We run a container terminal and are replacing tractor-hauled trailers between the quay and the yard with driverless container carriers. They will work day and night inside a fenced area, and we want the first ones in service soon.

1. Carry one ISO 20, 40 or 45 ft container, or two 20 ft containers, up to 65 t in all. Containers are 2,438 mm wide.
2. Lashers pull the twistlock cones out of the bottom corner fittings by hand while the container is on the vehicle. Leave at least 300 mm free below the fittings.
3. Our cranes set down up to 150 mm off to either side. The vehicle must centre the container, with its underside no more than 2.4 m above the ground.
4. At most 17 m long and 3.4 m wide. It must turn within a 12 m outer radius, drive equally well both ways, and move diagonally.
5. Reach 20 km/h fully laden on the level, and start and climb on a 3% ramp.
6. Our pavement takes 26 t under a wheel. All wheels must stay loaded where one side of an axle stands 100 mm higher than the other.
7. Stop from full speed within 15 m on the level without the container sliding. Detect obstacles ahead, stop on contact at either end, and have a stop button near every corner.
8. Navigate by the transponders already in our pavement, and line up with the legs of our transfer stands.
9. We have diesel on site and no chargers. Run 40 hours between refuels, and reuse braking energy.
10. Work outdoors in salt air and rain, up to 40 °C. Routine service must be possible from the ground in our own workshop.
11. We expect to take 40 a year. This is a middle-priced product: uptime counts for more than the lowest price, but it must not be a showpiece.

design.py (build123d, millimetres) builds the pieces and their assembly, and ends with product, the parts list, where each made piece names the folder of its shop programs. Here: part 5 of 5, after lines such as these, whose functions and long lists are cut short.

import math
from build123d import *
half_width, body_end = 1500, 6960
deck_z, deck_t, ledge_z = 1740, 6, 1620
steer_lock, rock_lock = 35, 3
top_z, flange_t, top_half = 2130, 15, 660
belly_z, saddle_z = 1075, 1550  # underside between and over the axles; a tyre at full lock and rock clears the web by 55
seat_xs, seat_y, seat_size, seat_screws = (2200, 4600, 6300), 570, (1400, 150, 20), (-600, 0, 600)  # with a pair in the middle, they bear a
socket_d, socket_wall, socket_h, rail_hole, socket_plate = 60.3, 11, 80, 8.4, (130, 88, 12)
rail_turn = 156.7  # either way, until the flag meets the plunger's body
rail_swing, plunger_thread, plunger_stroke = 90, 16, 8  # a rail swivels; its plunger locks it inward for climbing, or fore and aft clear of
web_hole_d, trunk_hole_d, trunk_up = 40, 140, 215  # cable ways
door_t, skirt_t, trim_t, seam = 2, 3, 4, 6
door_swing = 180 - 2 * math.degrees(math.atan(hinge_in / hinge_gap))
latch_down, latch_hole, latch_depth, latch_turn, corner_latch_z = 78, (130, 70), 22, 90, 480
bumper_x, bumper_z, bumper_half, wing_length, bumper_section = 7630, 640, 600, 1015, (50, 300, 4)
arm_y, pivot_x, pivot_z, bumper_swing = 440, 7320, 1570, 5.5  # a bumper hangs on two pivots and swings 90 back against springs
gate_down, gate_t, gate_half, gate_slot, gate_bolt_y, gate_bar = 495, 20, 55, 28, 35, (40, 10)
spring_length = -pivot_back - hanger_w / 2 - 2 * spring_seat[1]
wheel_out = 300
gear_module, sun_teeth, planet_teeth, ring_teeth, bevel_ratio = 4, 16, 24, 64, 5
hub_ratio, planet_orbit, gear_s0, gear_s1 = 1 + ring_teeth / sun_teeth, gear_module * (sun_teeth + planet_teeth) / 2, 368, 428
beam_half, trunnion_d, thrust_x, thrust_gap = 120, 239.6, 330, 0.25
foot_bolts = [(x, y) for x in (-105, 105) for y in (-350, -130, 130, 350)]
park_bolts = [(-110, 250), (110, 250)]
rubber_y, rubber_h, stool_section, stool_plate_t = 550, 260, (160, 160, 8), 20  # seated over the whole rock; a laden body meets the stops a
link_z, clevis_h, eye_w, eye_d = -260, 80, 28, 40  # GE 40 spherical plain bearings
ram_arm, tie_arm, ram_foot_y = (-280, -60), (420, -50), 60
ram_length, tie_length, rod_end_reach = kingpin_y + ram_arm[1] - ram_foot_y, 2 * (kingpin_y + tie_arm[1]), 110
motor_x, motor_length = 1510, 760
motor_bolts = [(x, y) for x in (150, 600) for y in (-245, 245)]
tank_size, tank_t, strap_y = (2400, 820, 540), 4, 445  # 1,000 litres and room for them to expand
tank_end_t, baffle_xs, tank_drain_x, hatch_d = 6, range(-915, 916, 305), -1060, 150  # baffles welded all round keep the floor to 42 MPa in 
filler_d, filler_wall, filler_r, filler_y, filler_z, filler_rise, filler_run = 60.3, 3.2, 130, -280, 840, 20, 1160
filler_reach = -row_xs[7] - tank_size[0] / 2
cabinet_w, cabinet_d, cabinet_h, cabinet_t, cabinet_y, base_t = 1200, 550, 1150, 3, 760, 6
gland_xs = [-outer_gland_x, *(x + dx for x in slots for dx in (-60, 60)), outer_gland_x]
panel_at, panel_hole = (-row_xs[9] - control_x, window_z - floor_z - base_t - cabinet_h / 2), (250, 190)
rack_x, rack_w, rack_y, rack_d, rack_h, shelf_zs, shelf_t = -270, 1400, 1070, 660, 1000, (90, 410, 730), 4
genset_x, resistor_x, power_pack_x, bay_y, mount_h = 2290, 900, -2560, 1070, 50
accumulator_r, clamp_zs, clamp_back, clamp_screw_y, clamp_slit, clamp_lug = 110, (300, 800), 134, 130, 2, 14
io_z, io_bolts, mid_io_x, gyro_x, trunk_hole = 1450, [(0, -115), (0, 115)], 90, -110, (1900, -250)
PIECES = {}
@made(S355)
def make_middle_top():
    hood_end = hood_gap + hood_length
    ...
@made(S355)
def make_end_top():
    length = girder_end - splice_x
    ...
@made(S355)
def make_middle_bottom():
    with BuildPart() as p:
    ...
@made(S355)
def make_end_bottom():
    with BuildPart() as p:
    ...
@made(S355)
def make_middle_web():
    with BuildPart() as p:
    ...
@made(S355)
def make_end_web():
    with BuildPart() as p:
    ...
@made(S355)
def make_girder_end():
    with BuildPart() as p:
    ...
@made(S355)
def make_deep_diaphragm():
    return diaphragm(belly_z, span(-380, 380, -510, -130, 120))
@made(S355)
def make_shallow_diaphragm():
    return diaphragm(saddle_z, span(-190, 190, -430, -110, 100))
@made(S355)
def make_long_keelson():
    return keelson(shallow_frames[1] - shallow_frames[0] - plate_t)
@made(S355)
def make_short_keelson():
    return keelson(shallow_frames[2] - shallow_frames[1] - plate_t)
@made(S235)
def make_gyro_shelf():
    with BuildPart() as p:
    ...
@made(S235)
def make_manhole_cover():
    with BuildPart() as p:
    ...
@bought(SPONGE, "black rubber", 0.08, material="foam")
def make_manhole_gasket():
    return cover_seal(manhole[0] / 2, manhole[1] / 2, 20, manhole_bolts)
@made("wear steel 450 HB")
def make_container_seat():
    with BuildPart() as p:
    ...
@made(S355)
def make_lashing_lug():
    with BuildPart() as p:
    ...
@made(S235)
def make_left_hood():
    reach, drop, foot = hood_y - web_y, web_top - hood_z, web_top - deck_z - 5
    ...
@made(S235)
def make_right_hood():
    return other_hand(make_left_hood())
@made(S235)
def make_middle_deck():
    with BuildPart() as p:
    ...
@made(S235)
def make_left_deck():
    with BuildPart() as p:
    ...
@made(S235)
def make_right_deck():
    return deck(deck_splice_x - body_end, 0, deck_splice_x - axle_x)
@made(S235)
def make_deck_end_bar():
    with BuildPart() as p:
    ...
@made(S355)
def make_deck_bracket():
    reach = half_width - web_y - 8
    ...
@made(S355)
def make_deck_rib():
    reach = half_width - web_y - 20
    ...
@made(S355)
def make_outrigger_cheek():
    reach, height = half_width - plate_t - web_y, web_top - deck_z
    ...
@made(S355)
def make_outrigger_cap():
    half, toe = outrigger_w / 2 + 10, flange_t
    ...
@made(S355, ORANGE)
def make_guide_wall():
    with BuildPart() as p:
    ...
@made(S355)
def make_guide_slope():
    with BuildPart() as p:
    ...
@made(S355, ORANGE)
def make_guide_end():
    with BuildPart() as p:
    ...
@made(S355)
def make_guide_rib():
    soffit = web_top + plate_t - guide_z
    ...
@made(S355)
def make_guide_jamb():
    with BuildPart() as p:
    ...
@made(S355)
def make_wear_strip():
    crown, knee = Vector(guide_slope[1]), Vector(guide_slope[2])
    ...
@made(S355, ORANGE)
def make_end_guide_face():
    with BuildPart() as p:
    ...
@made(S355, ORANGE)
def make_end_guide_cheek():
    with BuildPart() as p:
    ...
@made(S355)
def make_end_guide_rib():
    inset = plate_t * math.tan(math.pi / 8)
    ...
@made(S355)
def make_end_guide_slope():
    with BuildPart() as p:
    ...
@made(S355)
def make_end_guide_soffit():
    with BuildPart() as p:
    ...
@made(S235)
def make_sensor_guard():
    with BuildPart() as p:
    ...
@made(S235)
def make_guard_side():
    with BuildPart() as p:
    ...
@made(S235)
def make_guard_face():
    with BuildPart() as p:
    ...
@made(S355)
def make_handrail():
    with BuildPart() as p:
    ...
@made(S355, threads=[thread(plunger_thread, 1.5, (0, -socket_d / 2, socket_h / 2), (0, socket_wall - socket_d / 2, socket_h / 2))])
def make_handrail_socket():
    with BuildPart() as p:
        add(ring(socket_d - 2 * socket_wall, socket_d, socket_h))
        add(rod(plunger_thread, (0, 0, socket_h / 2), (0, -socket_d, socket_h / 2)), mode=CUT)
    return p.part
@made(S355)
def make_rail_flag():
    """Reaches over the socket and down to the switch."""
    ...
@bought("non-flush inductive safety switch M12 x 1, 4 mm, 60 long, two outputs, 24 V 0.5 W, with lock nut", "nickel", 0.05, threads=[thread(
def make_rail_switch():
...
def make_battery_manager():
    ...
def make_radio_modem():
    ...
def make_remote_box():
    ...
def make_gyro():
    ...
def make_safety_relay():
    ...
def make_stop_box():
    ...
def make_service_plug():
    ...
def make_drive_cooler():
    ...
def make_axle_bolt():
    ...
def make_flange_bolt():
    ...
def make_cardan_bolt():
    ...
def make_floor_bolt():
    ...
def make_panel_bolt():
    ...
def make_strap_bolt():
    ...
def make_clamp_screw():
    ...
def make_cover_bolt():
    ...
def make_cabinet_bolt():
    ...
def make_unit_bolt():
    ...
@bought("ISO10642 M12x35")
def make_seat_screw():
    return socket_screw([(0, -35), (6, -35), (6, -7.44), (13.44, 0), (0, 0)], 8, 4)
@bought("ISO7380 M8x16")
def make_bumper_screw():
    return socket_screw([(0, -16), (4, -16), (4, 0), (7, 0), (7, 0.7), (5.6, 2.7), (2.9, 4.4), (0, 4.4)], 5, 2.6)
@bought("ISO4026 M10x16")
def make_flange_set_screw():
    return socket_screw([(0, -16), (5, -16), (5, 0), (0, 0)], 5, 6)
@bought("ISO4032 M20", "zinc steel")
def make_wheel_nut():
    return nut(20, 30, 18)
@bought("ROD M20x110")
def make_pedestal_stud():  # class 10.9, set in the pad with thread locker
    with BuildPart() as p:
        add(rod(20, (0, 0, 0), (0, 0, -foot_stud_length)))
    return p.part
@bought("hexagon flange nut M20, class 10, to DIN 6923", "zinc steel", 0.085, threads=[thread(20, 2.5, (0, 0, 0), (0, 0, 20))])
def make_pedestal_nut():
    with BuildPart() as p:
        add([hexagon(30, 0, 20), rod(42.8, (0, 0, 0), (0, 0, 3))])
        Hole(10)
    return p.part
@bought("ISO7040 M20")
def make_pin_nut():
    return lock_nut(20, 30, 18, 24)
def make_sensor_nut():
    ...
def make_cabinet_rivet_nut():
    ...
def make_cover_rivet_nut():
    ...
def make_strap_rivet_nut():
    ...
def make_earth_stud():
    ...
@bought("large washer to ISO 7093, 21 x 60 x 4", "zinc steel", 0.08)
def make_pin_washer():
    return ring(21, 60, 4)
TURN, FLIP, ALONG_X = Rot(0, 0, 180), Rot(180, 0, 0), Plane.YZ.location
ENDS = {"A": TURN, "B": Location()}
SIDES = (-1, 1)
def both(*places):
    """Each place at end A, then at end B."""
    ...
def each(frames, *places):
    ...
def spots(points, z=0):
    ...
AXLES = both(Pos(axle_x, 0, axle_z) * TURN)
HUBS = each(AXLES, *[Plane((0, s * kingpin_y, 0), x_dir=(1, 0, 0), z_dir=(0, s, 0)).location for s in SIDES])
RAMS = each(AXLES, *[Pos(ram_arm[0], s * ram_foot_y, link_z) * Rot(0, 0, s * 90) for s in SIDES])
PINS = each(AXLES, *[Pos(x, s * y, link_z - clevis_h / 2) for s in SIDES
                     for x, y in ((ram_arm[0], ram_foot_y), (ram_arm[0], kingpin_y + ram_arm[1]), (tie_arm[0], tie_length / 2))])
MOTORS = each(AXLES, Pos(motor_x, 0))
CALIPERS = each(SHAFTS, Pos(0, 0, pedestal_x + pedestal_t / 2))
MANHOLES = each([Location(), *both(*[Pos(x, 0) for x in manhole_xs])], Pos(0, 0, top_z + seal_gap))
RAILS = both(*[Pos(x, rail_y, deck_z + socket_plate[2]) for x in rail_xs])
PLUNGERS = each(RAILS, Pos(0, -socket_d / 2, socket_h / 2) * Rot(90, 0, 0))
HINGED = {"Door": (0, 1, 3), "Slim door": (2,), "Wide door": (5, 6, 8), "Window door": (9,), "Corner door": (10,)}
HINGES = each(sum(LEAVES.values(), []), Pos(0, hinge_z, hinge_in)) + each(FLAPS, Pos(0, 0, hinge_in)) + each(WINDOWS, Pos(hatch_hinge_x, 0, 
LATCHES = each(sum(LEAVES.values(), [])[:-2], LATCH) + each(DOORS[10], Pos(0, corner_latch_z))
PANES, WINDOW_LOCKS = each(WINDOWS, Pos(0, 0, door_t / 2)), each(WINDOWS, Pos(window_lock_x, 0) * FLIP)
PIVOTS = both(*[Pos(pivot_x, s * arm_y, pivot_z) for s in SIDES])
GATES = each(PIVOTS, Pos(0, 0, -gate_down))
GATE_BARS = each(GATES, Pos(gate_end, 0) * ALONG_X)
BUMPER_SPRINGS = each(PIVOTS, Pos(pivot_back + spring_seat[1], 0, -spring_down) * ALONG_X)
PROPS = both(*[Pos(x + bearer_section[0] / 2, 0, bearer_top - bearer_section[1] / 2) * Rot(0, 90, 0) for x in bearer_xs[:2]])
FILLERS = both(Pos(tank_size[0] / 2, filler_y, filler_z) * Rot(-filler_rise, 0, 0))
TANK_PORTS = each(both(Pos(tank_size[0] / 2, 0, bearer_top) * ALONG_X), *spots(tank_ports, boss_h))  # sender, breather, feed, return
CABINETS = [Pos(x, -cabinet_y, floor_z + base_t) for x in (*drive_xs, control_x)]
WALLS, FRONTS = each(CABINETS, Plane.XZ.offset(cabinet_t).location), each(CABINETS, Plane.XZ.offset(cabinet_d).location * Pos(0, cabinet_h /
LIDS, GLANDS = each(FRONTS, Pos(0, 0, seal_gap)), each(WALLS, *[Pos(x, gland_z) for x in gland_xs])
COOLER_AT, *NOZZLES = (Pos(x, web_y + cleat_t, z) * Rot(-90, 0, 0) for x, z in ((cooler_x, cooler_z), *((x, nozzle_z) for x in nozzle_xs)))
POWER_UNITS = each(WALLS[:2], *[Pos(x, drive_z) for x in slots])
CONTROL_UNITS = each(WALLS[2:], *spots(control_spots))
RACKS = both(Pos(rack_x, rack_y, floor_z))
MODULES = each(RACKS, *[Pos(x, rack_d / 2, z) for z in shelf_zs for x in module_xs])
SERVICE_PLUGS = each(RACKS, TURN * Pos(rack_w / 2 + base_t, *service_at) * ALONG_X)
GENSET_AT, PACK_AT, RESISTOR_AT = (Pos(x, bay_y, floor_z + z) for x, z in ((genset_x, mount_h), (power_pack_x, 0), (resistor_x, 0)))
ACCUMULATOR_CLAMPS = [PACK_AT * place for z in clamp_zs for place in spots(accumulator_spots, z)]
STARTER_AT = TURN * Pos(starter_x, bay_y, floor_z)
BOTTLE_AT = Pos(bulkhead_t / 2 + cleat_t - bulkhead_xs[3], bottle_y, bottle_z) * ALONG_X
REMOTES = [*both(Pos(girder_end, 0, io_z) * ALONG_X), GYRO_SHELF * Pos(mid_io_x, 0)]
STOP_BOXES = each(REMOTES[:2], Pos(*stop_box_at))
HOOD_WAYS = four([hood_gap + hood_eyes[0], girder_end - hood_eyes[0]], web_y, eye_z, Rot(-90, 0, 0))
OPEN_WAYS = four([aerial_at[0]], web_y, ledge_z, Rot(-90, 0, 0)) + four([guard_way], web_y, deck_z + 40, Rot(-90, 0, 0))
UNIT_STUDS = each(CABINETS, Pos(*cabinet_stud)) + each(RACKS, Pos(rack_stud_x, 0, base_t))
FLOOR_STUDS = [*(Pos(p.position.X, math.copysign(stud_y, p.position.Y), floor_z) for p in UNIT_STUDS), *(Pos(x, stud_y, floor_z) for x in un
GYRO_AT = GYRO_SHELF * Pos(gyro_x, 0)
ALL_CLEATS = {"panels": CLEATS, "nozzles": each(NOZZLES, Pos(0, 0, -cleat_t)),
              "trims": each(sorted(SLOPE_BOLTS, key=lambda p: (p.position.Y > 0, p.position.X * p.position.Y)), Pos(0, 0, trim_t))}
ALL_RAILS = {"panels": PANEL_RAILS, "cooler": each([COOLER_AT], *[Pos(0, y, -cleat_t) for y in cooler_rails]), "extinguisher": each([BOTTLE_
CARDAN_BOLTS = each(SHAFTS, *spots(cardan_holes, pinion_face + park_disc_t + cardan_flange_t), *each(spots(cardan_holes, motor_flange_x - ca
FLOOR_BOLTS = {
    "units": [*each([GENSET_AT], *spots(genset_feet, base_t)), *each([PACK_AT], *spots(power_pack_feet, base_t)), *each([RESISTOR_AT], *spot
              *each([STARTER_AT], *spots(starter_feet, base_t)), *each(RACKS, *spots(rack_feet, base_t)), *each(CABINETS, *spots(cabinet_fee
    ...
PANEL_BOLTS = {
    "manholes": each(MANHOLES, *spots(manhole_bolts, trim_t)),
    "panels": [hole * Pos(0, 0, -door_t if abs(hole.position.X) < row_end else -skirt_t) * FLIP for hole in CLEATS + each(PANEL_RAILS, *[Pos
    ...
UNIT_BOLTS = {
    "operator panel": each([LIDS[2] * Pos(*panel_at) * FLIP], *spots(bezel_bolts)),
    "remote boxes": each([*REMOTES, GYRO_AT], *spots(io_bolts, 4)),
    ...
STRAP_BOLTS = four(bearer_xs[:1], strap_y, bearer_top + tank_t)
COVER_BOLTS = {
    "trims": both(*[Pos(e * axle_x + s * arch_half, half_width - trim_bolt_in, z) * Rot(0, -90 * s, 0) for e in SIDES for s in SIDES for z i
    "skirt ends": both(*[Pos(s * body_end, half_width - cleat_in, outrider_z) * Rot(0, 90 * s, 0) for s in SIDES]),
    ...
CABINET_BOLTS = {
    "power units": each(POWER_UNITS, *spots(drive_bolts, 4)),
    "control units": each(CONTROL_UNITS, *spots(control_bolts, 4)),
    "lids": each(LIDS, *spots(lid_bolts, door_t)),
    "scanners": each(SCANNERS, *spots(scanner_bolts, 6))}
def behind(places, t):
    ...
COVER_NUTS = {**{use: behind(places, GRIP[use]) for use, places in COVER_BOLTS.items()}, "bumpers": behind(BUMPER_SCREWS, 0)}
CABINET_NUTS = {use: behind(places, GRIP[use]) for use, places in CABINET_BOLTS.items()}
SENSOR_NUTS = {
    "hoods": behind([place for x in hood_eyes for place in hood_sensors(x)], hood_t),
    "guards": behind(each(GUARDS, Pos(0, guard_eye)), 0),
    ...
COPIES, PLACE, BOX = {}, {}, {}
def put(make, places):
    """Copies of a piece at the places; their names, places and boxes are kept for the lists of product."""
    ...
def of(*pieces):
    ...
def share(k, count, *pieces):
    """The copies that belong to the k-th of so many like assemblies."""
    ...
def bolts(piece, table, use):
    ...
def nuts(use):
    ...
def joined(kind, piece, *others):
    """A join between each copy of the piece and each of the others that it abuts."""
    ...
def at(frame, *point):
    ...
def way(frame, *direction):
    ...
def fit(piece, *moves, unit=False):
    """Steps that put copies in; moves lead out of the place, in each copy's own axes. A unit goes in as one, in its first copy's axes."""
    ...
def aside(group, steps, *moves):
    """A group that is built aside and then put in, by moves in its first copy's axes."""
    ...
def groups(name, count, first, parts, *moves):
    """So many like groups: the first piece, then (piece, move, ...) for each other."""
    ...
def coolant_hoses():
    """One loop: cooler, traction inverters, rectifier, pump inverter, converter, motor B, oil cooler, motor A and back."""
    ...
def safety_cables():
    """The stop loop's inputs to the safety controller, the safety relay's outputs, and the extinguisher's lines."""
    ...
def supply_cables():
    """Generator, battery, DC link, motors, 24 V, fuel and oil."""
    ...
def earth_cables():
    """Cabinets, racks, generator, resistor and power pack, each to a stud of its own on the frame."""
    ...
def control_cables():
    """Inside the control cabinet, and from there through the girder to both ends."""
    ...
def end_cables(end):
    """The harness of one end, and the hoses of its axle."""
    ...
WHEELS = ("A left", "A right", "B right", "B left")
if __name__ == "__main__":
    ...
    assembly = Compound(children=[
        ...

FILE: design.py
        *put(make_clamp_screw, each(ACCUMULATOR_CLAMPS, Pos(clamp_lug, clamp_screw_y) * ALONG_X)),  # Clamp screw
        *put(make_braking_resistor, [RESISTOR_AT]),  # Braking resistor
        *put(make_starter_battery, [STARTER_AT]),  # Starter battery
        *put(make_extinguisher, [BOTTLE_AT]),  # Extinguisher
        *put(make_fire_nozzle, NOZZLES),  # Fire nozzle
        *put(make_rack_side, each(RACKS, *both(Pos(rack_w / 2, 0)))),  # Rack side
        *put(make_rack_shelf, each(RACKS, *[Pos(0, 0, z) for z in shelf_zs])),  # Rack shelf
        *put(make_battery_module, MODULES),  # Battery module
        *put(make_service_plug, SERVICE_PLUGS),  # Service plug
        *put(make_drive_cabinet, CABINETS[:2]),  # Drive cabinet
        *put(make_control_cabinet, CABINETS[2:]),  # Control cabinet
        *put(make_cabinet_base, CABINETS),  # Cabinet base
        *put(make_cabinet_roof, each(CABINETS, Pos(0, 0, cabinet_h))),  # Cabinet roof
        *put(make_drive_lid, LIDS[:2]),  # Drive lid
        *put(make_control_lid, LIDS[2:]),  # Control lid
        *put(make_operator_panel, [LIDS[2] * Pos(*panel_at, door_t)]),  # Operator panel
        *put(make_cabinet_lip, FRONTS),  # Cabinet lip
        *put(make_lid_gasket, LIDS),  # Lid gasket
        *put(make_cable_gland, behind(GLANDS, cabinet_t)),  # Cable gland
        *put(make_gland_nut, GLANDS),  # Gland nut
        *put(make_drive_cooler, [COOLER_AT]),  # Drive cooler

        *put(make_web_grommet, HOOD_WAYS + OPEN_WAYS),  # Web grommet
        *put(make_end_grommet, each(REMOTES[:2], Pos(0, trunk_up))),  # End grommet
        *put(make_belly_grommet, [Pos(*trunk_hole, belly_z) * FLIP]),  # Belly grommet
        *put(make_traction_inverter, POWER_UNITS[:2]),  # Traction inverter
        *put(make_link_box, POWER_UNITS[2:3]),  # Link box
        *put(make_rectifier, POWER_UNITS[3:4]),  # Rectifier
        *put(make_pump_inverter, POWER_UNITS[4:5]),  # Pump inverter
        *put(make_converter, POWER_UNITS[5:]),  # Converter
        *put(make_safety_relay, CONTROL_UNITS[:1]),  # Safety relay
        *put(make_vehicle_controller, CONTROL_UNITS[1:2]),  # Vehicle controller
        *put(make_battery_manager, CONTROL_UNITS[2:3]),  # Battery manager
        *put(make_safety_controller, CONTROL_UNITS[3:4]),  # Safety controller
        *put(make_navigation_computer, CONTROL_UNITS[4:5]),  # Navigation computer
        *put(make_radio_modem, CONTROL_UNITS[5:]),  # Radio modem
        *put(make_remote_box, REMOTES),  # Remote box
        *put(make_stop_box, STOP_BOXES),  # Stop box
        *put(make_gyro, [GYRO_AT]),  # Gyro
        *put(make_axle_bolt, each(MOTORS, *each(spots(motor_bolts, motor_foot_z), FLIP))),  # Axle bolt
        *put(make_flange_bolt, each(CALIPERS, *spots(park_bolts, 20))),  # Flange bolt
        *put(make_cardan_bolt, CARDAN_BOLTS),  # Cardan bolt
        *put(make_floor_bolt, FLOOR_BOLTS),  # Floor bolt
        *put(make_panel_bolt, PANEL_BOLTS),  # Panel bolt
        *put(make_unit_bolt, UNIT_BOLTS),  # Unit bolt
        *put(make_strap_bolt, STRAP_BOLTS + each(GATE_BARS, *[Pos(s * gate_bolt_y, 0, gate_bar[1]) for s in SIDES])),  # Strap bolt
        *put(make_cover_bolt, COVER_BOLTS),  # Cover bolt
        *put(make_cabinet_bolt, CABINET_BOLTS),  # Cabinet bolt
        *put(make_strap_rivet_nut, behind(STRAP_BOLTS, tank_t)),  # Strap rivet nut
        *put(make_cover_rivet_nut, COVER_NUTS),  # Cover rivet nut
        *put(make_cabinet_rivet_nut, CABINET_NUTS),  # Cabinet rivet nut
        *put(make_sensor_nut, SENSOR_NUTS),  # Sensor nut
        *put(make_earth_stud, UNIT_STUDS + FLOOR_STUDS),  # Earth stud
    ])

    # ------------------------------------------------------------ what moves
    bodies, joints, loops, couples, stops, springs, drives = {"frame": []}, [], [], [], [], [], []
    X, Z = [1, 0, 0], [0, 0, 1]
    ALONG, ACROSS = way(Location(), *X), way(Location(), 0, 1, 0)

    def joint(name, on, moves, copies, point, axis, kind="hinge", **more):
        bodies[moves] = copies
        joints.append({"name": name, "type": kind, "on": on, "moves": moves, "at": point, "axis": axis, **more})

    def geared(follows, drive, ratio, *between):
        couples.append({"follows": follows, "drive": drive, "ratio": ratio, "between": list(between), "unit": True})

    def pin(n):
        return [of(piece)[n] for piece in ("Steering pin", "Pin washer", "Pin nut")]

    tie_eyes, pivot_eyes = of("Rod end")[:-len(PIVOTS)], of("Rod end")[-len(PIVOTS):]

    for a, (end, axle) in enumerate(zip(ENDS, AXLES)):
        beam, pair = f"axle {end}", WHEELS[2 * a:2 * a + 2]
        joint(f"rock {end}", "frame", beam, share(a, 2, "Axle housing", "Case bearing", "Pinion bearing", "Pinion seal", "Half shaft seal", "Kingpin bearing", "Steering encoder", "Rubber spring",
                                                  "Shoulder seal", "Trunnion seal", "Load sensor", bolts("Panel bolt", PANEL_BOLTS, "load sensors")) + pin(6 * a) + pin(6 * a + 3),
              at(axle), way(axle, *X), range=[-rock_lock, rock_lock])
        # rotor, cardan shaft and pinion lie on the rocking axis and are one body, though the pinion's bearings rock with the axle
        joint(f"motor {end}", "frame", f"drive line {end}", share(a, 2, "Motor rotor", "Motor flange", "Flange set screw", "Cardan shaft", "Parking disc", "Pinion", "Cardan bolt"), at(axle, motor_x + 30, 0, 0), ALONG)
        joint(f"travel {end}", beam, f"differential {end}", share(a, 2, "Differential"), at(axle), ACROSS)
        for h, s, wheel in zip((2 * a, 2 * a + 1), SIDES, pair):
            knuckle, hub, n = f"knuckle {wheel}", HUBS[h], h + 1
            lock = [-steer_lock, steer_lock] if s > 0 else [-32.5, 39]  # the tie rod turns the inner wheel further
            joint(f"steer {end}" if s > 0 else f"linked kingpin {end}", beam, knuckle,
                  (share(a, 2, "Right knuckle", "Encoder shaft") if s > 0 else share(a, 2, "Left knuckle"))
                  + share(h, 4, "Kingpin", "Thrust bearing", "Spindle", "Spindle nut", "Sun shaft seal", "Ring gear", "Brake caliper", "Wheel pickup") + pin(3 * h + 1) + pin(3 * h + 2), at(hub), Z, range=lock)
            # each bearing is one piece, and goes with the body that holds its outer ring
            joint(f"wheel {wheel}", knuckle, f"wheel {wheel}", share(h, 4, "Hub", "Hub bearing", "Hub seal", "Pole wheel", "Brake disc", "Planet carrier", "Rim", "Tyre", "Wheel nut"), at(hub, 0, 0, wheel_out), ACROSS)
            joint(f"sun {wheel}", knuckle, f"sun {wheel}", [f"Sun shaft-{n}"], at(hub, 0, 0, 345), ACROSS)
            joint(f"half shaft {wheel}", beam, f"half shaft {wheel}", [f"Half shaft-{n}"], at(axle, 0, s * case_bearing_y, 0), ACROSS)
            geared(f"half shaft {wheel}", f"travel {end}", 1, f"Half shaft-{n}", f"Differential-{a + 1}")  # as when running straight; in curves the two differ
            geared(f"sun {wheel}", f"half shaft {wheel}", 1, f"Sun shaft-{n}", f"Half shaft-{n}")
            geared(f"wheel {wheel}", f"sun {wheel}", 1 / hub_ratio, f"Planet carrier-{n}", f"Sun shaft-{n}")
            for k, (planet, xy) in enumerate(zip(share(h, 4, "Planet gear"), planets), 1):
                joint(f"planet {k} {wheel}", f"wheel {wheel}", f"planet {k} {wheel}", [planet], at(hub, *xy, (gear_s0 + gear_s1) / 2), ACROSS)
                geared(f"planet {k} {wheel}", f"wheel {wheel}", -ring_teeth / planet_teeth, planet, f"Planet carrier-{n}")  # it is turned by sun and ring gear
            joint(f"cylinder swing {wheel}", beam, f"cylinder {wheel}", [f"Cylinder barrel-{n}"], at(RAMS[h]), Z, range=[-8, 8])
            joint(f"cylinder stroke {wheel}", f"cylinder {wheel}", f"piston {wheel}", [f"Cylinder rod-{n}"], at(RAMS[h], 555, 0, 0), way(RAMS[h], *X), "slide", range=[-150, 190])
            loops.append({"between": [f"piston {wheel}", knuckle], "at": at(RAMS[h], ram_length, 0, 0), "axis": Z})
            stops.append({"joint": f"rock {end}", "at": s * rock_lock, "between": [f"Axle housing-{a + 1}", f"Rock buffer-{n}"]})
            springs.append({"copy": f"Rubber spring-{n}", "from": [beam, at(axle, 0, s * rubber_y, beam_half)], "to": ["frame", at(axle, 0, s * rubber_y, beam_half + rubber_h)]})
        geared(f"motor {end}", f"travel {end}", bevel_ratio, f"Pinion-{a + 1}", f"Differential-{a + 1}")
        # at the crown wheel: 760 N m rated and 1,400 peak, x 5 x 0.97; 1,830 rpm / 5, which is 22 km/h at the tyres
        drives.append({"joint": f"travel {end}", "by": share(a, 2, "Motor stator", "Motor rotor"), "rated": 3680, "peak": 6790, "speed": 2196, "brake": True})
        joint(f"tie rod {end}", f"knuckle {pair[1]}", f"tie rod {end}", share(a, 2, "Tie rod", tie_eyes), at(axle, tie_arm[0], tie_length / 2, link_z), Z, range=[-38, 38])
        loops.append({"between": [f"tie rod {end}", f"knuckle {pair[0]}"], "at": at(axle, tie_arm[0], -tie_length / 2, link_z), "axis": Z})
        # one cylinder pushes with 126 kN and the other pulls with 86 kN, on 280 mm arms; rated at full lock.
        # The pump's 22 kW give 20 degrees a second when rolling, and 10 with both axles at full pressure.
        drives.append({"joint": f"steer {end}", "by": share(2 * a + 1, 4, "Cylinder barrel", "Cylinder rod"), "rated": 47000, "peak": 59000, "speed": 20, "brake": True})
        joint(f"bumper {end}", "frame", f"bumper {end}",
              share(a, 2, "Bumper beam", "Left bumper wing", "Right bumper wing", "Bumper cap", "Bumper screw", "Bumper hanger", pivot_eyes, of("Spring seat")[1::2], nuts("bumpers")),
              at(PIVOTS[2 * a]), way(PIVOTS[2 * a], 0, 1, 0), range=[0, bumper_swing])
        stops += [{"joint": f"bumper {end}", "at": angle, "between": [f"Bumper hanger-{2 * a + 1}", f"{piece}-{2 * a + 1}"]} for angle, piece in ((0, "Gate button"), (bumper_swing, "Hanger gate"))]
        springs += [{"copy": f"Bumper spring-{n + 1}", "from": ["frame", at(BUMPER_SPRINGS[n])], "to": [f"bumper {end}", at(BUMPER_SPRINGS[n], 0, 0, spring_length)]} for n in (2 * a, 2 * a + 1)]

    for n, (rail, plunger) in enumerate(zip(RAILS, PLUNGERS), 1):
        joint(f"plunger {n}", "frame", f"plunger {n}", [f"Plunger pin-{n}"], at(plunger), way(plunger, *Z), "slide", range=[0, plunger_stroke])
        joint(f"handrail {n}", "frame", f"handrail {n}", [f"Handrail-{n}", f"Rail flag-{n}"], at(rail, 0, 0, socket_h / 2), Z, range=[-rail_turn, rail_turn], after={f"plunger {n}": plunger_stroke}, holds_by=[f"Plunger pin-{n}", f"Handrail-{n}"])

    def all_rails(name, value):
        return {f"{name} {n + 1}": value for n in range(len(RAILS))}

    doors, battery_doors = of(*HINGED, "Flap"), of("Wide door")[:2]
    hatch_pins, hatch_leaves = of("Hinge pin")[len(doors):], of("Hinge leaf")[len(doors):]
    for n, (door, hinge) in enumerate(zip(doors, HINGES), 1):
        k, latched = (n - 1) % 2, n <= len(LATCHES)
        fittings = [f"Latch dish-{n}"] if latched else share(k, 2, "Flap pull")
        fittings += share(k, 2, "Window jamb", hatch_pins) * (door in of("Window door")) + share(k, 2, "Tag eye") * (door in battery_doors)
        joint(f"door {n}", "frame", f"door {n}", [door, f"Hinge leaf-{n}", *fittings], at(hinge), way(hinge, *X), range=[0, round(door_swing - 0.1, 1)], **({"after": {f"latch {n}": latch_turn}} if latched else {}))
        if latched:
            joint(f"latch {n}", f"door {n}", f"latch {n}", [f"Latch handle-{n}"], at(LATCHES[n - 1], 0, 0, latch_depth - 3), way(LATCHES[n - 1], *Z), range=[0, latch_turn], holds_by=[f"Latch dish-{n}", f"Latch handle-{n}"])
    for k, (door, hinge, lock) in enumerate(zip(of("Window door"), HINGES[len(doors):], WINDOW_LOCKS)):
        hatch, catch = f"hatch {k + 1}", f"hatch lock {k + 1}"
        joint(hatch, f"door {doors.index(door) + 1}", hatch, share(k, 2, "Window frame", hatch_leaves, "Window gasket", "Window pane", "Window lock", nuts("window locks")),
              at(hinge), way(hinge, *X), range=[0, round(door_swing - 0.1, 1)], after={catch: latch_turn})
        joint(catch, hatch, catch, share(k, 2, "Lock barrel", "Lock cam", bolts("Unit bolt", UNIT_BOLTS, "lock cams")), at(lock), way(lock, *Z),
              range=[0, latch_turn], holds_by=share(k, 2, "Window lock", "Lock barrel"))

    # ------------------------------------------------------------ joins; welds are MAG fillets and butts
    webs, tops, bottoms, decks = of("Middle web", "End web"), of("Middle top", "End top"), of("Middle bottom", "End bottom"), of("Middle deck", "Left deck", "Right deck")
    floors, hoods, cabinets = of("Short floor", "Long floor"), of("Left hood", "Right hood"), of("Drive cabinet", "Control cabinet")
    keelsons, liners, lugs = of("Long keelson", "Short keelson"), of("Arch liner", "Mirrored liner", "Vented liner"), of("Locating lug", "Floating lug")
    trims = [name for k in (0, 1) for name in share(k, 2, "Right end trim", "Left bay trim", "Right bay trim", "Left end trim")]
    cleats, rails = ({use: bolts(piece, table, use) for use in table} for piece, table in (("Panel cleat", ALL_CLEATS), ("Panel rail", ALL_RAILS)))
    welds = [
        (bottoms, bottoms, webs, "Girder end", "Deep diaphragm", "Shallow diaphragm", keelsons, "Gyro shelf", "Jacking post", "Post gusset", "Pedestal pad", "Stool pad", "Rock stop", "Motor pad", "Antenna hanger"),
        (webs, webs, tops, decks, hoods, "Girder end", "Deep diaphragm", "Shallow diaphragm", "Lashing lug", "Outrigger cheek", "Deck bracket", "Deck rib", "Bulkhead", "Radiator bulkhead"),
        (tops, tops, hoods, "Girder end", "Outrigger cap", "End guide slope"),
        ("Shallow diaphragm", keelsons),
        (decks, decks, "Outrigger cheek", "Deck bracket", "Deck rib", "Bulkhead", "Radiator bulkhead", "Guide end", "Guide jamb", "Guard side", "Socket plate", "Deck end bar", cleats["panels"], rails["panels"], liners, of("Hinge pin")[:len(LATCHES)]),
        (webs, cleats["nozzles"], rails["cooler"]),
        (liners, "Liner pocket"),
        (trims, cleats["trims"]),
        ("Outrigger cheek", "Outrigger cap", "Guide slope"),
        ("Guide slope", "Guide wall", "Guide end", "Guide rib", "Guide jamb", "Wear strip"),
        ("Guide wall", "Guide end", "Guide jamb", "Outrigger cheek"),
        ("End guide face", "End guide cheek", "End guide rib", "End guide slope", "End guide soffit"),
        ("End guide slope", "End guide cheek", "End guide rib", "Wear strip"),
        ("Girder end", "End guide cheek", "Nose beam", lugs, "Hanger gate", "Spring seat"),
        ("Bumper hanger", pivot_eyes, "Spring seat"),
        (of("Floor hanger", "Floor web"), webs, floors),
        ("Handrail socket", "Socket plate"),
        ("Handrail", "Rail flag"),
        ("Guard side", "Sensor guard", "Guard face"),
        ("Jacking post", "Jacking pad", "Post gusset", "Skirt bearer"),
        ("Skirt bearer", "Skirt stay", "Corner sill"),
        ("Deck end bar", "Skirt stay"),
        ("Deck bracket", "Corner sill"),
        (floors, floors, "Bulkhead", "Radiator bulkhead", "Floor bearer", "Sill"),
        ("Floor bearer", "Cable tray"),
        ("Stool pad", webs, "Spring stool"),
        ("Spring stool", "Spring plate"),
        ("Rock stop", "Rock stop cap"),
        ("Pedestal foot", "Pedestal plate", "Pedestal gusset"),
        ("Pedestal plate", "Pedestal gusset"),
        ("Tie rod", tie_eyes),
        ("Step skirt", "Step tread"),
        ("Panel foot", "Filler panel", "Flap panel"),
        ("Flap panel", "Flap strike", of("Hinge pin")[len(LATCHES):len(doors)]),
        (of("Hinge leaf")[:len(doors)], doors),
        ("Window jamb", "Window door", hatch_pins),
        ("Window frame", hatch_leaves),
        ("Tag eye", battery_doors),
        ("Louvre cheek", "Louvre frame", "Louvre blade"),
        ("Fairing", "Fairing top", "Scanner box", "Left lamp box", "Right lamp box"),
        ("Bumper beam", "Left bumper wing", "Right bumper wing", "Bumper hanger"),
        ("Bumper cap", "Left bumper wing", "Right bumper wing"),
        ("Tank shell", "Tank floor", "Tank end", "Tank baffle"),
        ("Tank end", "Tank floor", "Filler stub", "Tank boss", "Tank hatch"),
        ("Bulkhead", "Filler stay", "Drip tray", rails["extinguisher"]),
        ("Tank floor", "Tank chock", "Tank baffle", "Tank boss"),
        ("Filler pipe", "Filler cap"),
        ("Accumulator stand", "Oil reservoir", "Accumulator clamp"),
        ("Rack side", "Rack shelf"),
        (cabinets, "Cabinet base", "Cabinet roof", "Cabinet lip"),
        ("Cabinet lip", "Cabinet base", "Cabinet roof")]
    joins = [*(join for pieces in welds for join in joined("weld", *pieces)),
             *joined("press", "Pedestal plate", "Trunnion bush", "Bush dowel"), *joined("press", "Pedestal pad", "Foot dowel"), *joined("press", "Axle housing", "Shoulder seal", "Trunnion seal"),
             *joined("crimp", nuts("louvre"), "Vented liner"), *joined("crimp", nuts("panel feet"), "Panel foot"),
             *joined("crimp", "Cover rivet nut", trims, "Skirt bearer", "Rack shelf", "Nose beam", "Bumper beam", "Left bumper wing", "Right bumper wing"),
             *joined("crimp", [name for name in of("Cabinet rivet nut") if name not in nuts("lids")], cabinets, "Scanner box"), *joined("crimp", nuts("lids"), "Cabinet lip"), *joined("crimp", "Strap rivet nut", "Floor bearer"),
             *joined("clamp", "Door prop", "Prop clip", "Prop keeper"), *joined("clamp", "Filler hose", "Filler stub", "Filler pipe"), *joined("clamp", "Accumulator clamp", "Accumulator"),
             *joined("glue", "Manhole gasket", "Manhole cover"), *joined("glue", "Lid gasket", "Drive lid", "Control lid"),
             *joined("clamp", "Latch dish", doors), *joined("clamp", "Flap pull", "Flap"), *joined("clamp", "Tail pipe", "Silencer"),  # their own brackets and band aren't drawn
             *joined("snap", "Filler grommet", "Filler stay"), *joined("snap", "Web grommet", webs), *joined("snap", "End grommet", "Girder end"), *joined("snap", "Belly grommet", "Middle bottom")]

    # ------------------------------------------------------------ order of assembly
    def x(mm):
        return mm, 0, 0

    def y(mm):
        return 0, mm, 0

    def z(mm):
        return 0, 0, mm

    def unit(name, k=0, count=1):
        return share(k, count, *(piece for piece in COPIES if PIECES[piece].get("bought") == name))

    def axle_steps(a):
        def mine(*pieces):
            return share(a, 2, *pieces)
        pedestals = groups("pedestal", 4, "Pedestal plate", [("Pedestal foot", z(100)), ("Pedestal gusset", x(200)), ("Trunnion bush", z(-100)),
                                                             ("Bush dowel", z(-100)), ("Grease nipple", z(50))], z(400))
        return aside(f"axle {a + 1}", [
            *fit(unit(AXLE, a, 2), unit=True), *fit(mine("Shoulder seal"), z(400)), *fit(mine("Load sensor"), z(300)), *fit(mine(bolts("Panel bolt", PANEL_BOLTS, "load sensors")), z(300)),
            *(step for h, s in zip((2 * a, 2 * a + 1), SIDES) for step in fit(unit(RAM, h, 4), y(400 * s), unit=True)),
            *groups("tie rod", 2, "Tie rod", [(tie_eyes, x(-100))], x(300))[2 * a:2 * a + 2],
            *fit(mine(of("Steering pin")[:len(PINS)]), z(-150)),
            *(step for piece in ("Pin washer", "Pin nut") for n, name in enumerate(mine(of(piece)[:len(PINS)])) for step in fit([name], z(34), x(300 if n % 3 == 2 else -300))),
            *pedestals[4 * a:4 * a + 4], *fit(mine("Trunnion seal", "Rubber spring"), z(400)), *fit(mine("Parking disc"), z(100)), *fit(mine("Parking caliper"), y(110), z(300)),
            *fit(mine("Flange bolt"), z(200))], z(-1400))

    def fairing_steps(a):
        def mine(*pieces):
            return share(a, 2, *pieces)
        return aside(f"fairing {a + 1}", [
            *fit(mine("Fairing")), *fit(mine("Fairing top"), z(100)), *fit(mine("Scanner box", "Left lamp box", "Right lamp box"), z(-400)), *fit(mine(nuts("scanners")), z(-300)),
            *(step for name in (LAMP, STOP, SONAR) for k in (2 * a, 2 * a + 1) for step in fit(unit(name, k, 4), z(200), unit=True)),
            *fit(unit(SCANNER, a, 2), z(300), unit=True),
            *fit(mine("Stop nut", nuts("sonars"), bolts("Unit bolt", UNIT_BOLTS, "lamps"), bolts("Cabinet bolt", CABINET_BOLTS, "scanners")), z(200))], x(900))

    def cabinet_steps(k, inside, lid):
        return aside(f"cabinet {k + 1}", [
            *fit(cabinets[k:k + 1]), *fit(share(k, 3, "Cabinet base"), z(-100)), *fit(share(k, 3, "Cabinet roof"), z(100)), *fit(share(k, 3, "Cabinet lip"), z(100)),
            *fit(share(k, 3, "Cable gland"), z(100)), *(step for dx, name in zip(gland_xs, share(k, 3, "Gland nut")) for step in fit([name], z(100), x(-dx), z(600))),
            *fit(share(k, 3, nuts("lids")) + (share(k, 2, nuts("power units")) or nuts("control units")), z(-600)),
            *(step for names in inside for step in fit(names, z(600))), *lid, *fit(share(k, 3, bolts("Cabinet bolt", CABINET_BOLTS, "lids")), z(50))], y(-900))

    def floor_bolt_step(name):
        """Bolts in front of the equipment go in from the side, those behind it from below."""
        across = PLACE[name].origin.Y
        moves = [y(across)] if abs(across) > bay_y else [y(math.copysign(strap_y, across) - across), x(260), z(-600)]
        return {"put": [name], "path": [way(Location(), *move) for move in (z(70), *moves)]}

    def door_steps(n):
        # a hinge's halves are welded on before painting and pinned last, and the gasket is worked into the opening with the pane
        k, door = n % 2, doors[n]
        glazing = [*fit(share(k, 2, "Window frame")), *fit(share(k, 2, hatch_pins, hatch_leaves), z(60), unit=True), {"put": share(k, 2, "Window gasket"), "in_place": "threaded"},
                   *fit(share(k, 2, "Window pane"), z(-50)), *fit(unit(LOCK, k, 2), z(60), unit=True), *fit(share(k, 2, nuts("window locks")), z(60))]
        hatch = [*fit(share(k, 2, "Window jamb"), z(60)), *aside(f"hatch {k + 1}", glazing, z(-100)),
                 *fit(share(k, 2, "Lock cam"), z(-60)), *fit(share(k, 2, bolts("Unit bolt", UNIT_BOLTS, "lock cams")), z(60))]
        fittings = hatch * (door in of("Window door")) + fit(share(k, 2, "Tag eye"), z(-50)) * (door in battery_doors)
        catch = fit(unit(LATCH_UNIT, n, len(LATCHES)), z(-100), unit=True) if n < len(LATCHES) else fit(share(k, 2, "Flap pull"), z(-50))
        return aside(f"door {n + 1}", [*fit([door]), *fit(unit(HINGE, n, len(HINGES)), z(60), unit=True), *fittings, *catch], *[y(-22)] * (n < len(LATCHES)), z(-300))

    power_units = of("Traction inverter", "Link box", "Rectifier", "Pump inverter", "Converter")
    order = [
        # the frame is welded, then painted
        *fit("Middle bottom"), *fit("End bottom", x(200)), *fit(of("Deep diaphragm", "Shallow diaphragm"), z(1200)), *fit(of(keelsons, "Gyro shelf"), z(1200)), *fit("Middle web", z(1200)), *fit("End web", z(1200)),
        *fit("Girder end", x(200)), *fit("Middle top", z(200)), *fit("End top", z(200)),
        *fit("Pedestal pad", z(700)), *fit("Stool pad", z(-700)), *fit(of("Spring stool", "Rock stop", "Motor pad", "Jacking post", "Antenna hanger"), z(-700)), *fit(of("Spring plate", "Rock stop cap", "Jacking pad"), z(-400)), *fit("Post gusset", x(-300), z(-1000)),
        *fit("Lashing lug", y(300)), *fit(hoods, y(300)), *fit("Middle deck", y(300)), *fit(of("Left deck", "Right deck"), y(300)),
        *fit(of("Deck bracket", "Deck rib", "Bulkhead", "Radiator bulkhead"), z(-1600)), *groups("liner", len(liners), liners, [("Liner pocket", z(-100))], z(-1600)),
        *fit(cleats["panels"] + rails["panels"], y(-10), z(-1500)), *fit(cleats["nozzles"] + rails["cooler"], z(1000)), *fit("Filler stay", x(60), z(-1500)), *fit("Deck end bar", x(400)),
        *fit("Drip tray", y(500)), *fit(rails["extinguisher"], z(100), x(-900)),
        *fit("Outrigger cheek", y(1000)), *fit("Outrigger cap", z(200)), *fit("Guide jamb", z(500)),
        *groups("side guide", 4, "Guide slope", [("Guide rib", y(300)), (of("Wear strip")[:12], z(400))], z(500)), *fit("Guide end", z(900)), *fit("Guide wall", z(900)),
        *groups("end guide", 2, "End guide face", [("End guide rib", y(-400)), ("End guide soffit", y(-400)), ("End guide slope", z(500)), ("End guide cheek", z(800)), (of("Wear strip")[12:], z(400))], y(400)),
        *groups("guard", 2, "Sensor guard", [("Guard side", z(300)), ("Guard face", z(100))], y(100)), *fit("Socket plate", z(900)), *fit("Handrail socket", z(900)),
        *fit("Short floor", z(-300)), *fit("Long floor", z(-300)), *fit("Floor bearer", z(-300)), *fit(of("Floor hanger", "Floor web"), y(1000)), *fit("Sill", z(300)), *fit("Cable tray", y(-300), x(11000)),
        *fit("Skirt bearer", z(1000)), *fit(of("Skirt stay")[::2], y(400)), *fit(of("Skirt stay")[1::2], y(-400)), *fit("Corner sill", y(200)), *fit("Nose beam", x(400)),
        *fit(of(lugs, "Hanger gate"), x(400)), *fit(of("Spring seat")[::2], z(400)),
        *fit("Strap rivet nut", z(-100), x(100), y(-1200)),
        # the baffles are welded in from the middle outward, and the tank is leak-tested on the bench
        *groups("tank", 1, "Tank shell", [("Tank floor", z(-100)), *(([name], x(math.copysign(1300, dx))) for dx, name in sorted(zip(baffle_xs, of("Tank baffle")), key=lambda b: abs(b[0]))),
                                          ("Tank end", x(100)), (of("Tank chock", "Tank boss"), z(-100)), (of("Filler stub", "Tank hatch"), z(100))], z(boss_h + 2), x(4680), z(-900)),
        *fit("Tank strap", x(3100), z(-900)), *fit("Filler grommet", z(900)), *fit("Filler hose", x(60), y(500), z(-900)), *groups("filler", 2, "Filler pipe", [("Filler cap", z(100))], z(1500)),
        *fit(of("Hose union", "Fuel valve", "Level sender"), z(300), y(-400)), *fit("Drain plug", z(200)), *fit(of("Strap bolt")[:len(STRAP_BOLTS)], z(100), x(100), y(1200)),
        *fit(of("Web grommet")[:len(HOOD_WAYS)], z(40), y(230), z(1000)), *(step for name in of("Web grommet")[len(HOOD_WAYS):] for step in fit([name], z(60), y(math.copysign(260, deck_z - PLACE[name].origin.Z)), z(1000))),
        *fit("End grommet", z(500)), *fit("Belly grommet", z(100), x(-200), z(900)),
        # running gear; an axle is raised until its rubber springs touch, and the nuts, tightened in turn, draw it home
        *fit(of("Foot dowel", "Pedestal stud", "Rock buffer"), z(-1000)), *axle_steps(0), *axle_steps(1),
        *(step for n, (dx, _) in enumerate(foot_bolts) for step in fit(of("Pedestal nut")[n::len(foot_bolts)], z(120), x(math.copysign(95, dx)), y(2000))), *fit("Cardan shaft", z(850), y(-800)),
        *(step for a in (0, 1) for step in aside(f"motor {a + 1}", [*fit(unit(MOTOR, a, 2), unit=True), *fit(share(a, 2, "Motor flange"), z(-200)), *fit(share(a, 2, "Flange set screw"), z(100))], x(10), z(-1000))),
        *fit("Axle bolt", z(900)),
        *(step for n, (dx, _) in enumerate(cardan_holes) for step in fit(of("Cardan bolt")[n::len(cardan_holes)], z(100), x(math.copysign(2000, dx)))),
        *fit("Valve block", z(-1300)), *fit(bolts("Floor bolt", FLOOR_BOLTS, "valves"), z(1300)), *fit("Transponder antenna", z(-400)), *fit(bolts("Floor bolt", FLOOR_BOLTS, "antennas"), z(100)),
        # power and control
        *fit("Genset mount", z(80), y(900)), *fit(unit(GENSET), y(1000), unit=True), *fit(unit(PACK), y(1000), unit=True), *fit(bolts("Floor bolt", FLOOR_BOLTS, "pump"), z(60), x(900)),
        *fit("Clamp screw", z(45), y(300), x(900)), *fit(bolts("Floor bolt", FLOOR_BOLTS, "oil cooler"), z(350), y(900)),
        *fit("Extinguisher", z(20), x(-900)), *fit(bolts("Panel bolt", PANEL_BOLTS, "extinguisher"), z(240), x(-900)),
        *fit(of("Braking resistor", "Starter battery"), y(1000)), *fit(of("Drive cooler", "Fire nozzle"), z(1000)), *fit(bolts("Panel bolt", PANEL_BOLTS, "cooler"), z(1000)),
        *groups("battery rack", 2, of("Rack side")[::2], [("Rack shelf", x(100)), (of("Rack side")[1::2], x(100)), (nuts("modules"), z(-60)),
                                                          ("Service plug", z(100)), (bolts("Unit bolt", UNIT_BOLTS, "service plugs"), z(100))], y(-1000)),
        *(step for k in (0, 1) for step in cabinet_steps(k, [share(k, 2, power_units), share(k, 2, bolts("Cabinet bolt", CABINET_BOLTS, "power units"))],
                                                         groups("drive lid", 2, "Drive lid", [(of("Lid gasket")[:2], z(-50))], z(200))[2 * k:2 * k + 2])),
        *cabinet_steps(2, [of("Vehicle controller", "Battery manager", "Safety controller", "Navigation computer", "Radio modem", "Safety relay"), bolts("Cabinet bolt", CABINET_BOLTS, "control units")],
                       groups("control lid", 1, "Control lid", [(of("Lid gasket")[2:], z(-50)), ("Operator panel", z(100)), (bolts("Unit bolt", UNIT_BOLTS, "operator panel"), z(100))], z(200))),
        *map(floor_bolt_step, bolts("Floor bolt", FLOOR_BOLTS, "units")), *map(floor_bolt_step, of("Earth stud")), *fit("Tail pipe", z(-33), y(-400), z(-700)),
        *fit("Battery module", y(900)), *fit(bolts("Cover bolt", COVER_BOLTS, "modules"), z(200)),
        *fit(of("Remote box", "Stop box", "Gyro"), z(1500)), *fit(bolts("Unit bolt", UNIT_BOLTS, "remote boxes") + bolts("Unit bolt", UNIT_BOLTS, "stop boxes"), z(1500)),
        *fit(of("Container sensor", "Stand sensor", "Reflector", "Radio aerial"), z(240)),
        *fit(nuts("hoods"), z(40), y(-230), z(-1000)), *fit(nuts("guards")[:1], z(100), y(-900)), *fit(nuts("guards")[1:], z(40), x(-300), y(-900)), *fit(nuts("aerials"), z(140), y(900)),
        *fit(nuts("louvre"), z(-60)), *groups("louvre", 1, "Louvre frame", [("Louvre cheek", z(-100)), *(([name], y(650)) for name in of("Louvre blade"))], z(90), x(900)),
        *fit(bolts("Cover bolt", COVER_BOLTS, "louvre"), z(60), x(900)),
        # wheels, deck fittings, bumpers and covers
        *(step for h in range(4) for step in fit(unit(WHEEL, h, 4), z(800), unit=True)), *fit("Wheel nut", z(200)),
        *groups("manhole cover", len(MANHOLES), "Manhole cover", [("Manhole gasket", z(-50))], z(500)),
        *fit(of("Container seat", "Rail switch"), z(500)), *groups("handrail", len(RAILS), "Handrail", [("Rail flag", y(100))], z(500)), *fit(of("Seat screw", bolts("Panel bolt", PANEL_BOLTS, "manholes")), z(500)),
        *(step for n in range(len(RAILS)) for step in fit(unit(PLUNGER, n, len(RAILS)), z(60), x(150), y(1400), unit=True)),
        # a bumper is pinned on swung out, with its springs slack; a ratchet strap draws it in with 670 N until the gate bars are bolted on
        *fit("Bumper spring", z(400)),
        *groups("bumper", 2, "Bumper beam", [("Left bumper wing", x(100)), ("Right bumper wing", x(-100)), ("Bumper cap", z(400)), ("Bumper hanger", x(-600)), (pivot_eyes, x(-100)),
                                             (of("Spring seat")[1::2], z(300)), (nuts("bumpers"), z(-50)), ("Bumper screw", z(50))], y(1100)),
        *fit(of("Steering pin")[len(PINS):], z(-300)), *(step for piece in ("Pin washer", "Pin nut") for step in fit(of(piece)[len(PINS):], z(60), x(400))),
        *groups("gate bar", len(GATES), "Gate bar", [("Gate button", z(50))], z(300)), *fit(of("Bumper switch", of("Strap bolt")[len(STRAP_BOLTS):]), z(300)),
        *fit(nuts("nose beams"), z(-40), x(700)), *fit(nuts("skirt ends"), z(-60)), *fairing_steps(0), *fairing_steps(1),
        *fit(of(bolts("Panel bolt", PANEL_BOLTS, "fairings"), bolts("Cover bolt", COVER_BOLTS, "nose beams")), z(40), x(700)),
        *groups("trim", len(trims), trims, [(cleats["trims"], z(600)), (nuts("trims"), z(-60))], z(-200)), *fit("Corner panel", z(-200)),
        *fit(bolts("Cover bolt", COVER_BOLTS, "trims") + bolts("Panel bolt", PANEL_BOLTS, "trims"), z(60)),
        *groups("step skirt", 2, "Step skirt", [("Step tread", z(150))], z(-200)),
        *groups("filler panel", 2, "Filler panel", [(of("Panel foot")[::2], y(100)), (nuts("panel feet")[::2], z(-200))], z(-200)),
        *groups("flap panel", 2, "Flap panel", [(of("Panel foot")[1::2], y(100)), (nuts("panel feet")[1::2], z(-200)), ("Flap strike", z(100)), ("Flap magnet", z(100)), (nuts("magnets"), z(100))], z(-200)),
        *fit(bolts("Cover bolt", COVER_BOLTS, "panel feet"), z(300)),
        *fit(of(bolts("Panel bolt", PANEL_BOLTS, "panels"), bolts("Cover bolt", COVER_BOLTS, "skirt ends")), z(40)), *fit(bolts("Panel bolt", PANEL_BOLTS, "skirts"), z(40), y(-200), x(900)),
        *(step for n in range(len(doors)) for step in door_steps(n)), *fit("Prop clip", z(30), x(300)), *groups("prop", len(PROPS), "Door prop", [("Prop keeper", z(40))], z(30), x(300))]

    product = {
        "name": "Container terminal AGV, diesel and lithium hybrid, 65 t",
        "yearly": 40,
        "pieces": PIECES, "bodies": bodies, "joins": joins, "joints": joints, "loops": loops, "couples": couples, "stops": stops, "springs": springs, "drives": drives, "order": order,
        "rolls": {"along": ALONG, "wheels": [[f"wheel {wheel}", tyre] for wheel, tyre in zip(WHEELS, of("Tyre"))], "driven_by": "wheel A left"},
        "tools": [{"on": "Middle top-1", "at": [0, 0, top_z + seat_size[2]], "payload_kg": 65000}],
        "carries": [{"on": of("Container seat"), "newtons": 638000}],
        # Each cable holds all its cores, but for the battery's single ones; plugs, lugs and ties aren't drawn
        # 400 V AC: alternator, 70 kW, 100 A, to the rectifier (4 x 25 mm2), which charges as the battery manager asks, to 690 V (3.6 V a cell) at most.
        # 614 V DC link: twelve modules in series, each plus to the next minus (160 Ah, 480 A for 30 s; 120 mm2 throughout, with a service plug at each rack's minus),
        #   through the link box's fuses, precharge and two contactors, and the rectifier (115 A).
        #   On it: inverters A and B (250 A, 400 A peak; 3 x 70 mm2 and earth to the motors, whose encoders and thermistors return by 8 mm cables),
        #   the pump inverter (pump motor, 42 A; oil level and pressure switches), the chopper (braking resistor) and the converter.
        #   The two inverters share a limit of 320 kW, so peak torque lasts to 1,000 rpm and the link carries 565 A at most. Earth bonds are 70 mm2.
        # 24 V: converter, 125 A, to the starter batteries (2 x 35 mm2) and the starter (2 x 50 mm2), the drive cooler (38 A), the safety relay and the vehicle controller; from there with CAN to engine, inverters,
        #   navigation computer, radio, operator panel, battery manager (a lead to each rack, looped through its modules) and safety controller, and by three trunks to the remote I/O boxes.
        # End boxes: lamps, scanner, ultrasonic heads, transponder antenna, container and stand sensors, steering encoder, wheel pickups, load sensors and the valve block, whose hoses
        #   (160 bar from the power pack) work the steering cylinders, wheel brakes and parking brake. Middle box: gyro, container and stand sensors.
        # Stop loop, in yellow cables of its own: at each end two buttons, two bumper switches and two handrail switches go through the passive stop box, on two pulsed channels, straight to the safety controller.
        #   That also takes the extinguisher's pressure switch, the computers' watchdog and the interlock contacts of both service plugs, in series, which open before their power contacts.
        #   It holds the safety relay's two channels, and reads back its contacts, the contactors' and the steering shut-off valves'.
        #   Channel 1 feeds one main contactor and one torque-off input of both traction inverters, the pump inverter and the rectifier's charging stage, channel 2 the others.
        #   Brake valves, steering shut-off valves, engine run input and fuel valve get their plus through channel 1 and their return through channel 2.
        #   Without current the steering is cut off from the oil and locked where it stands, and the accumulators feed only the four wheel brakes; a throttle lets the parking brakes close 5 s later.
        # Brake force follows the load: before each start the two load sensors of an axle, which must agree, set its valve block's reducing valve, and the safety controller checks the setting.
        #   It stays set without current. 52 kN empty to 163 kN laden give 1.7 m/s2, under the 0.2 g at which a container slides: 13 m from full speed, well inside the scanners' 30 m.
        "cables": [*supply_cables(), *coolant_hoses(), *earth_cables(), *control_cables(), *safety_cables(), *end_cables("A"), *end_cables("B")],
        "show": [{"move": all_rails("plunger", plunger_stroke), "seconds": 0.2},
                 {"move": all_rails("handrail", rail_swing), "seconds": 0.7},
                 {"move": all_rails("plunger", 0), "seconds": 0.2},
                 {"move": {"travel A": -3 * 360, "travel B": -3 * 360}, "seconds": 1.6},
                 {"move": {"steer A": steer_lock, "steer B": -steer_lock}, "seconds": 1.2},
                 {"move": {"steer A": -steer_lock}, "seconds": 1.2},
                 {"move": {"steer A": 0, "steer B": 0}, "seconds": 1},
                 {"move": {"travel A": 0, "travel B": 0}, "seconds": 1.6}],
        "spec": {"size": [2 * half_width, 2 * bumper_x, None], "volts": 614, "watts": 245000,
                 "flows": [{"of": "diesel", "bar": 0.1, "in": at(FILLERS[0], filler_reach, 20 - filler_run, 0), "out": at(TANK_PORTS[2], 0, 0, 35), "bore": 8}],
                 "grams": 28000000}}  # the empty mass is an estimate
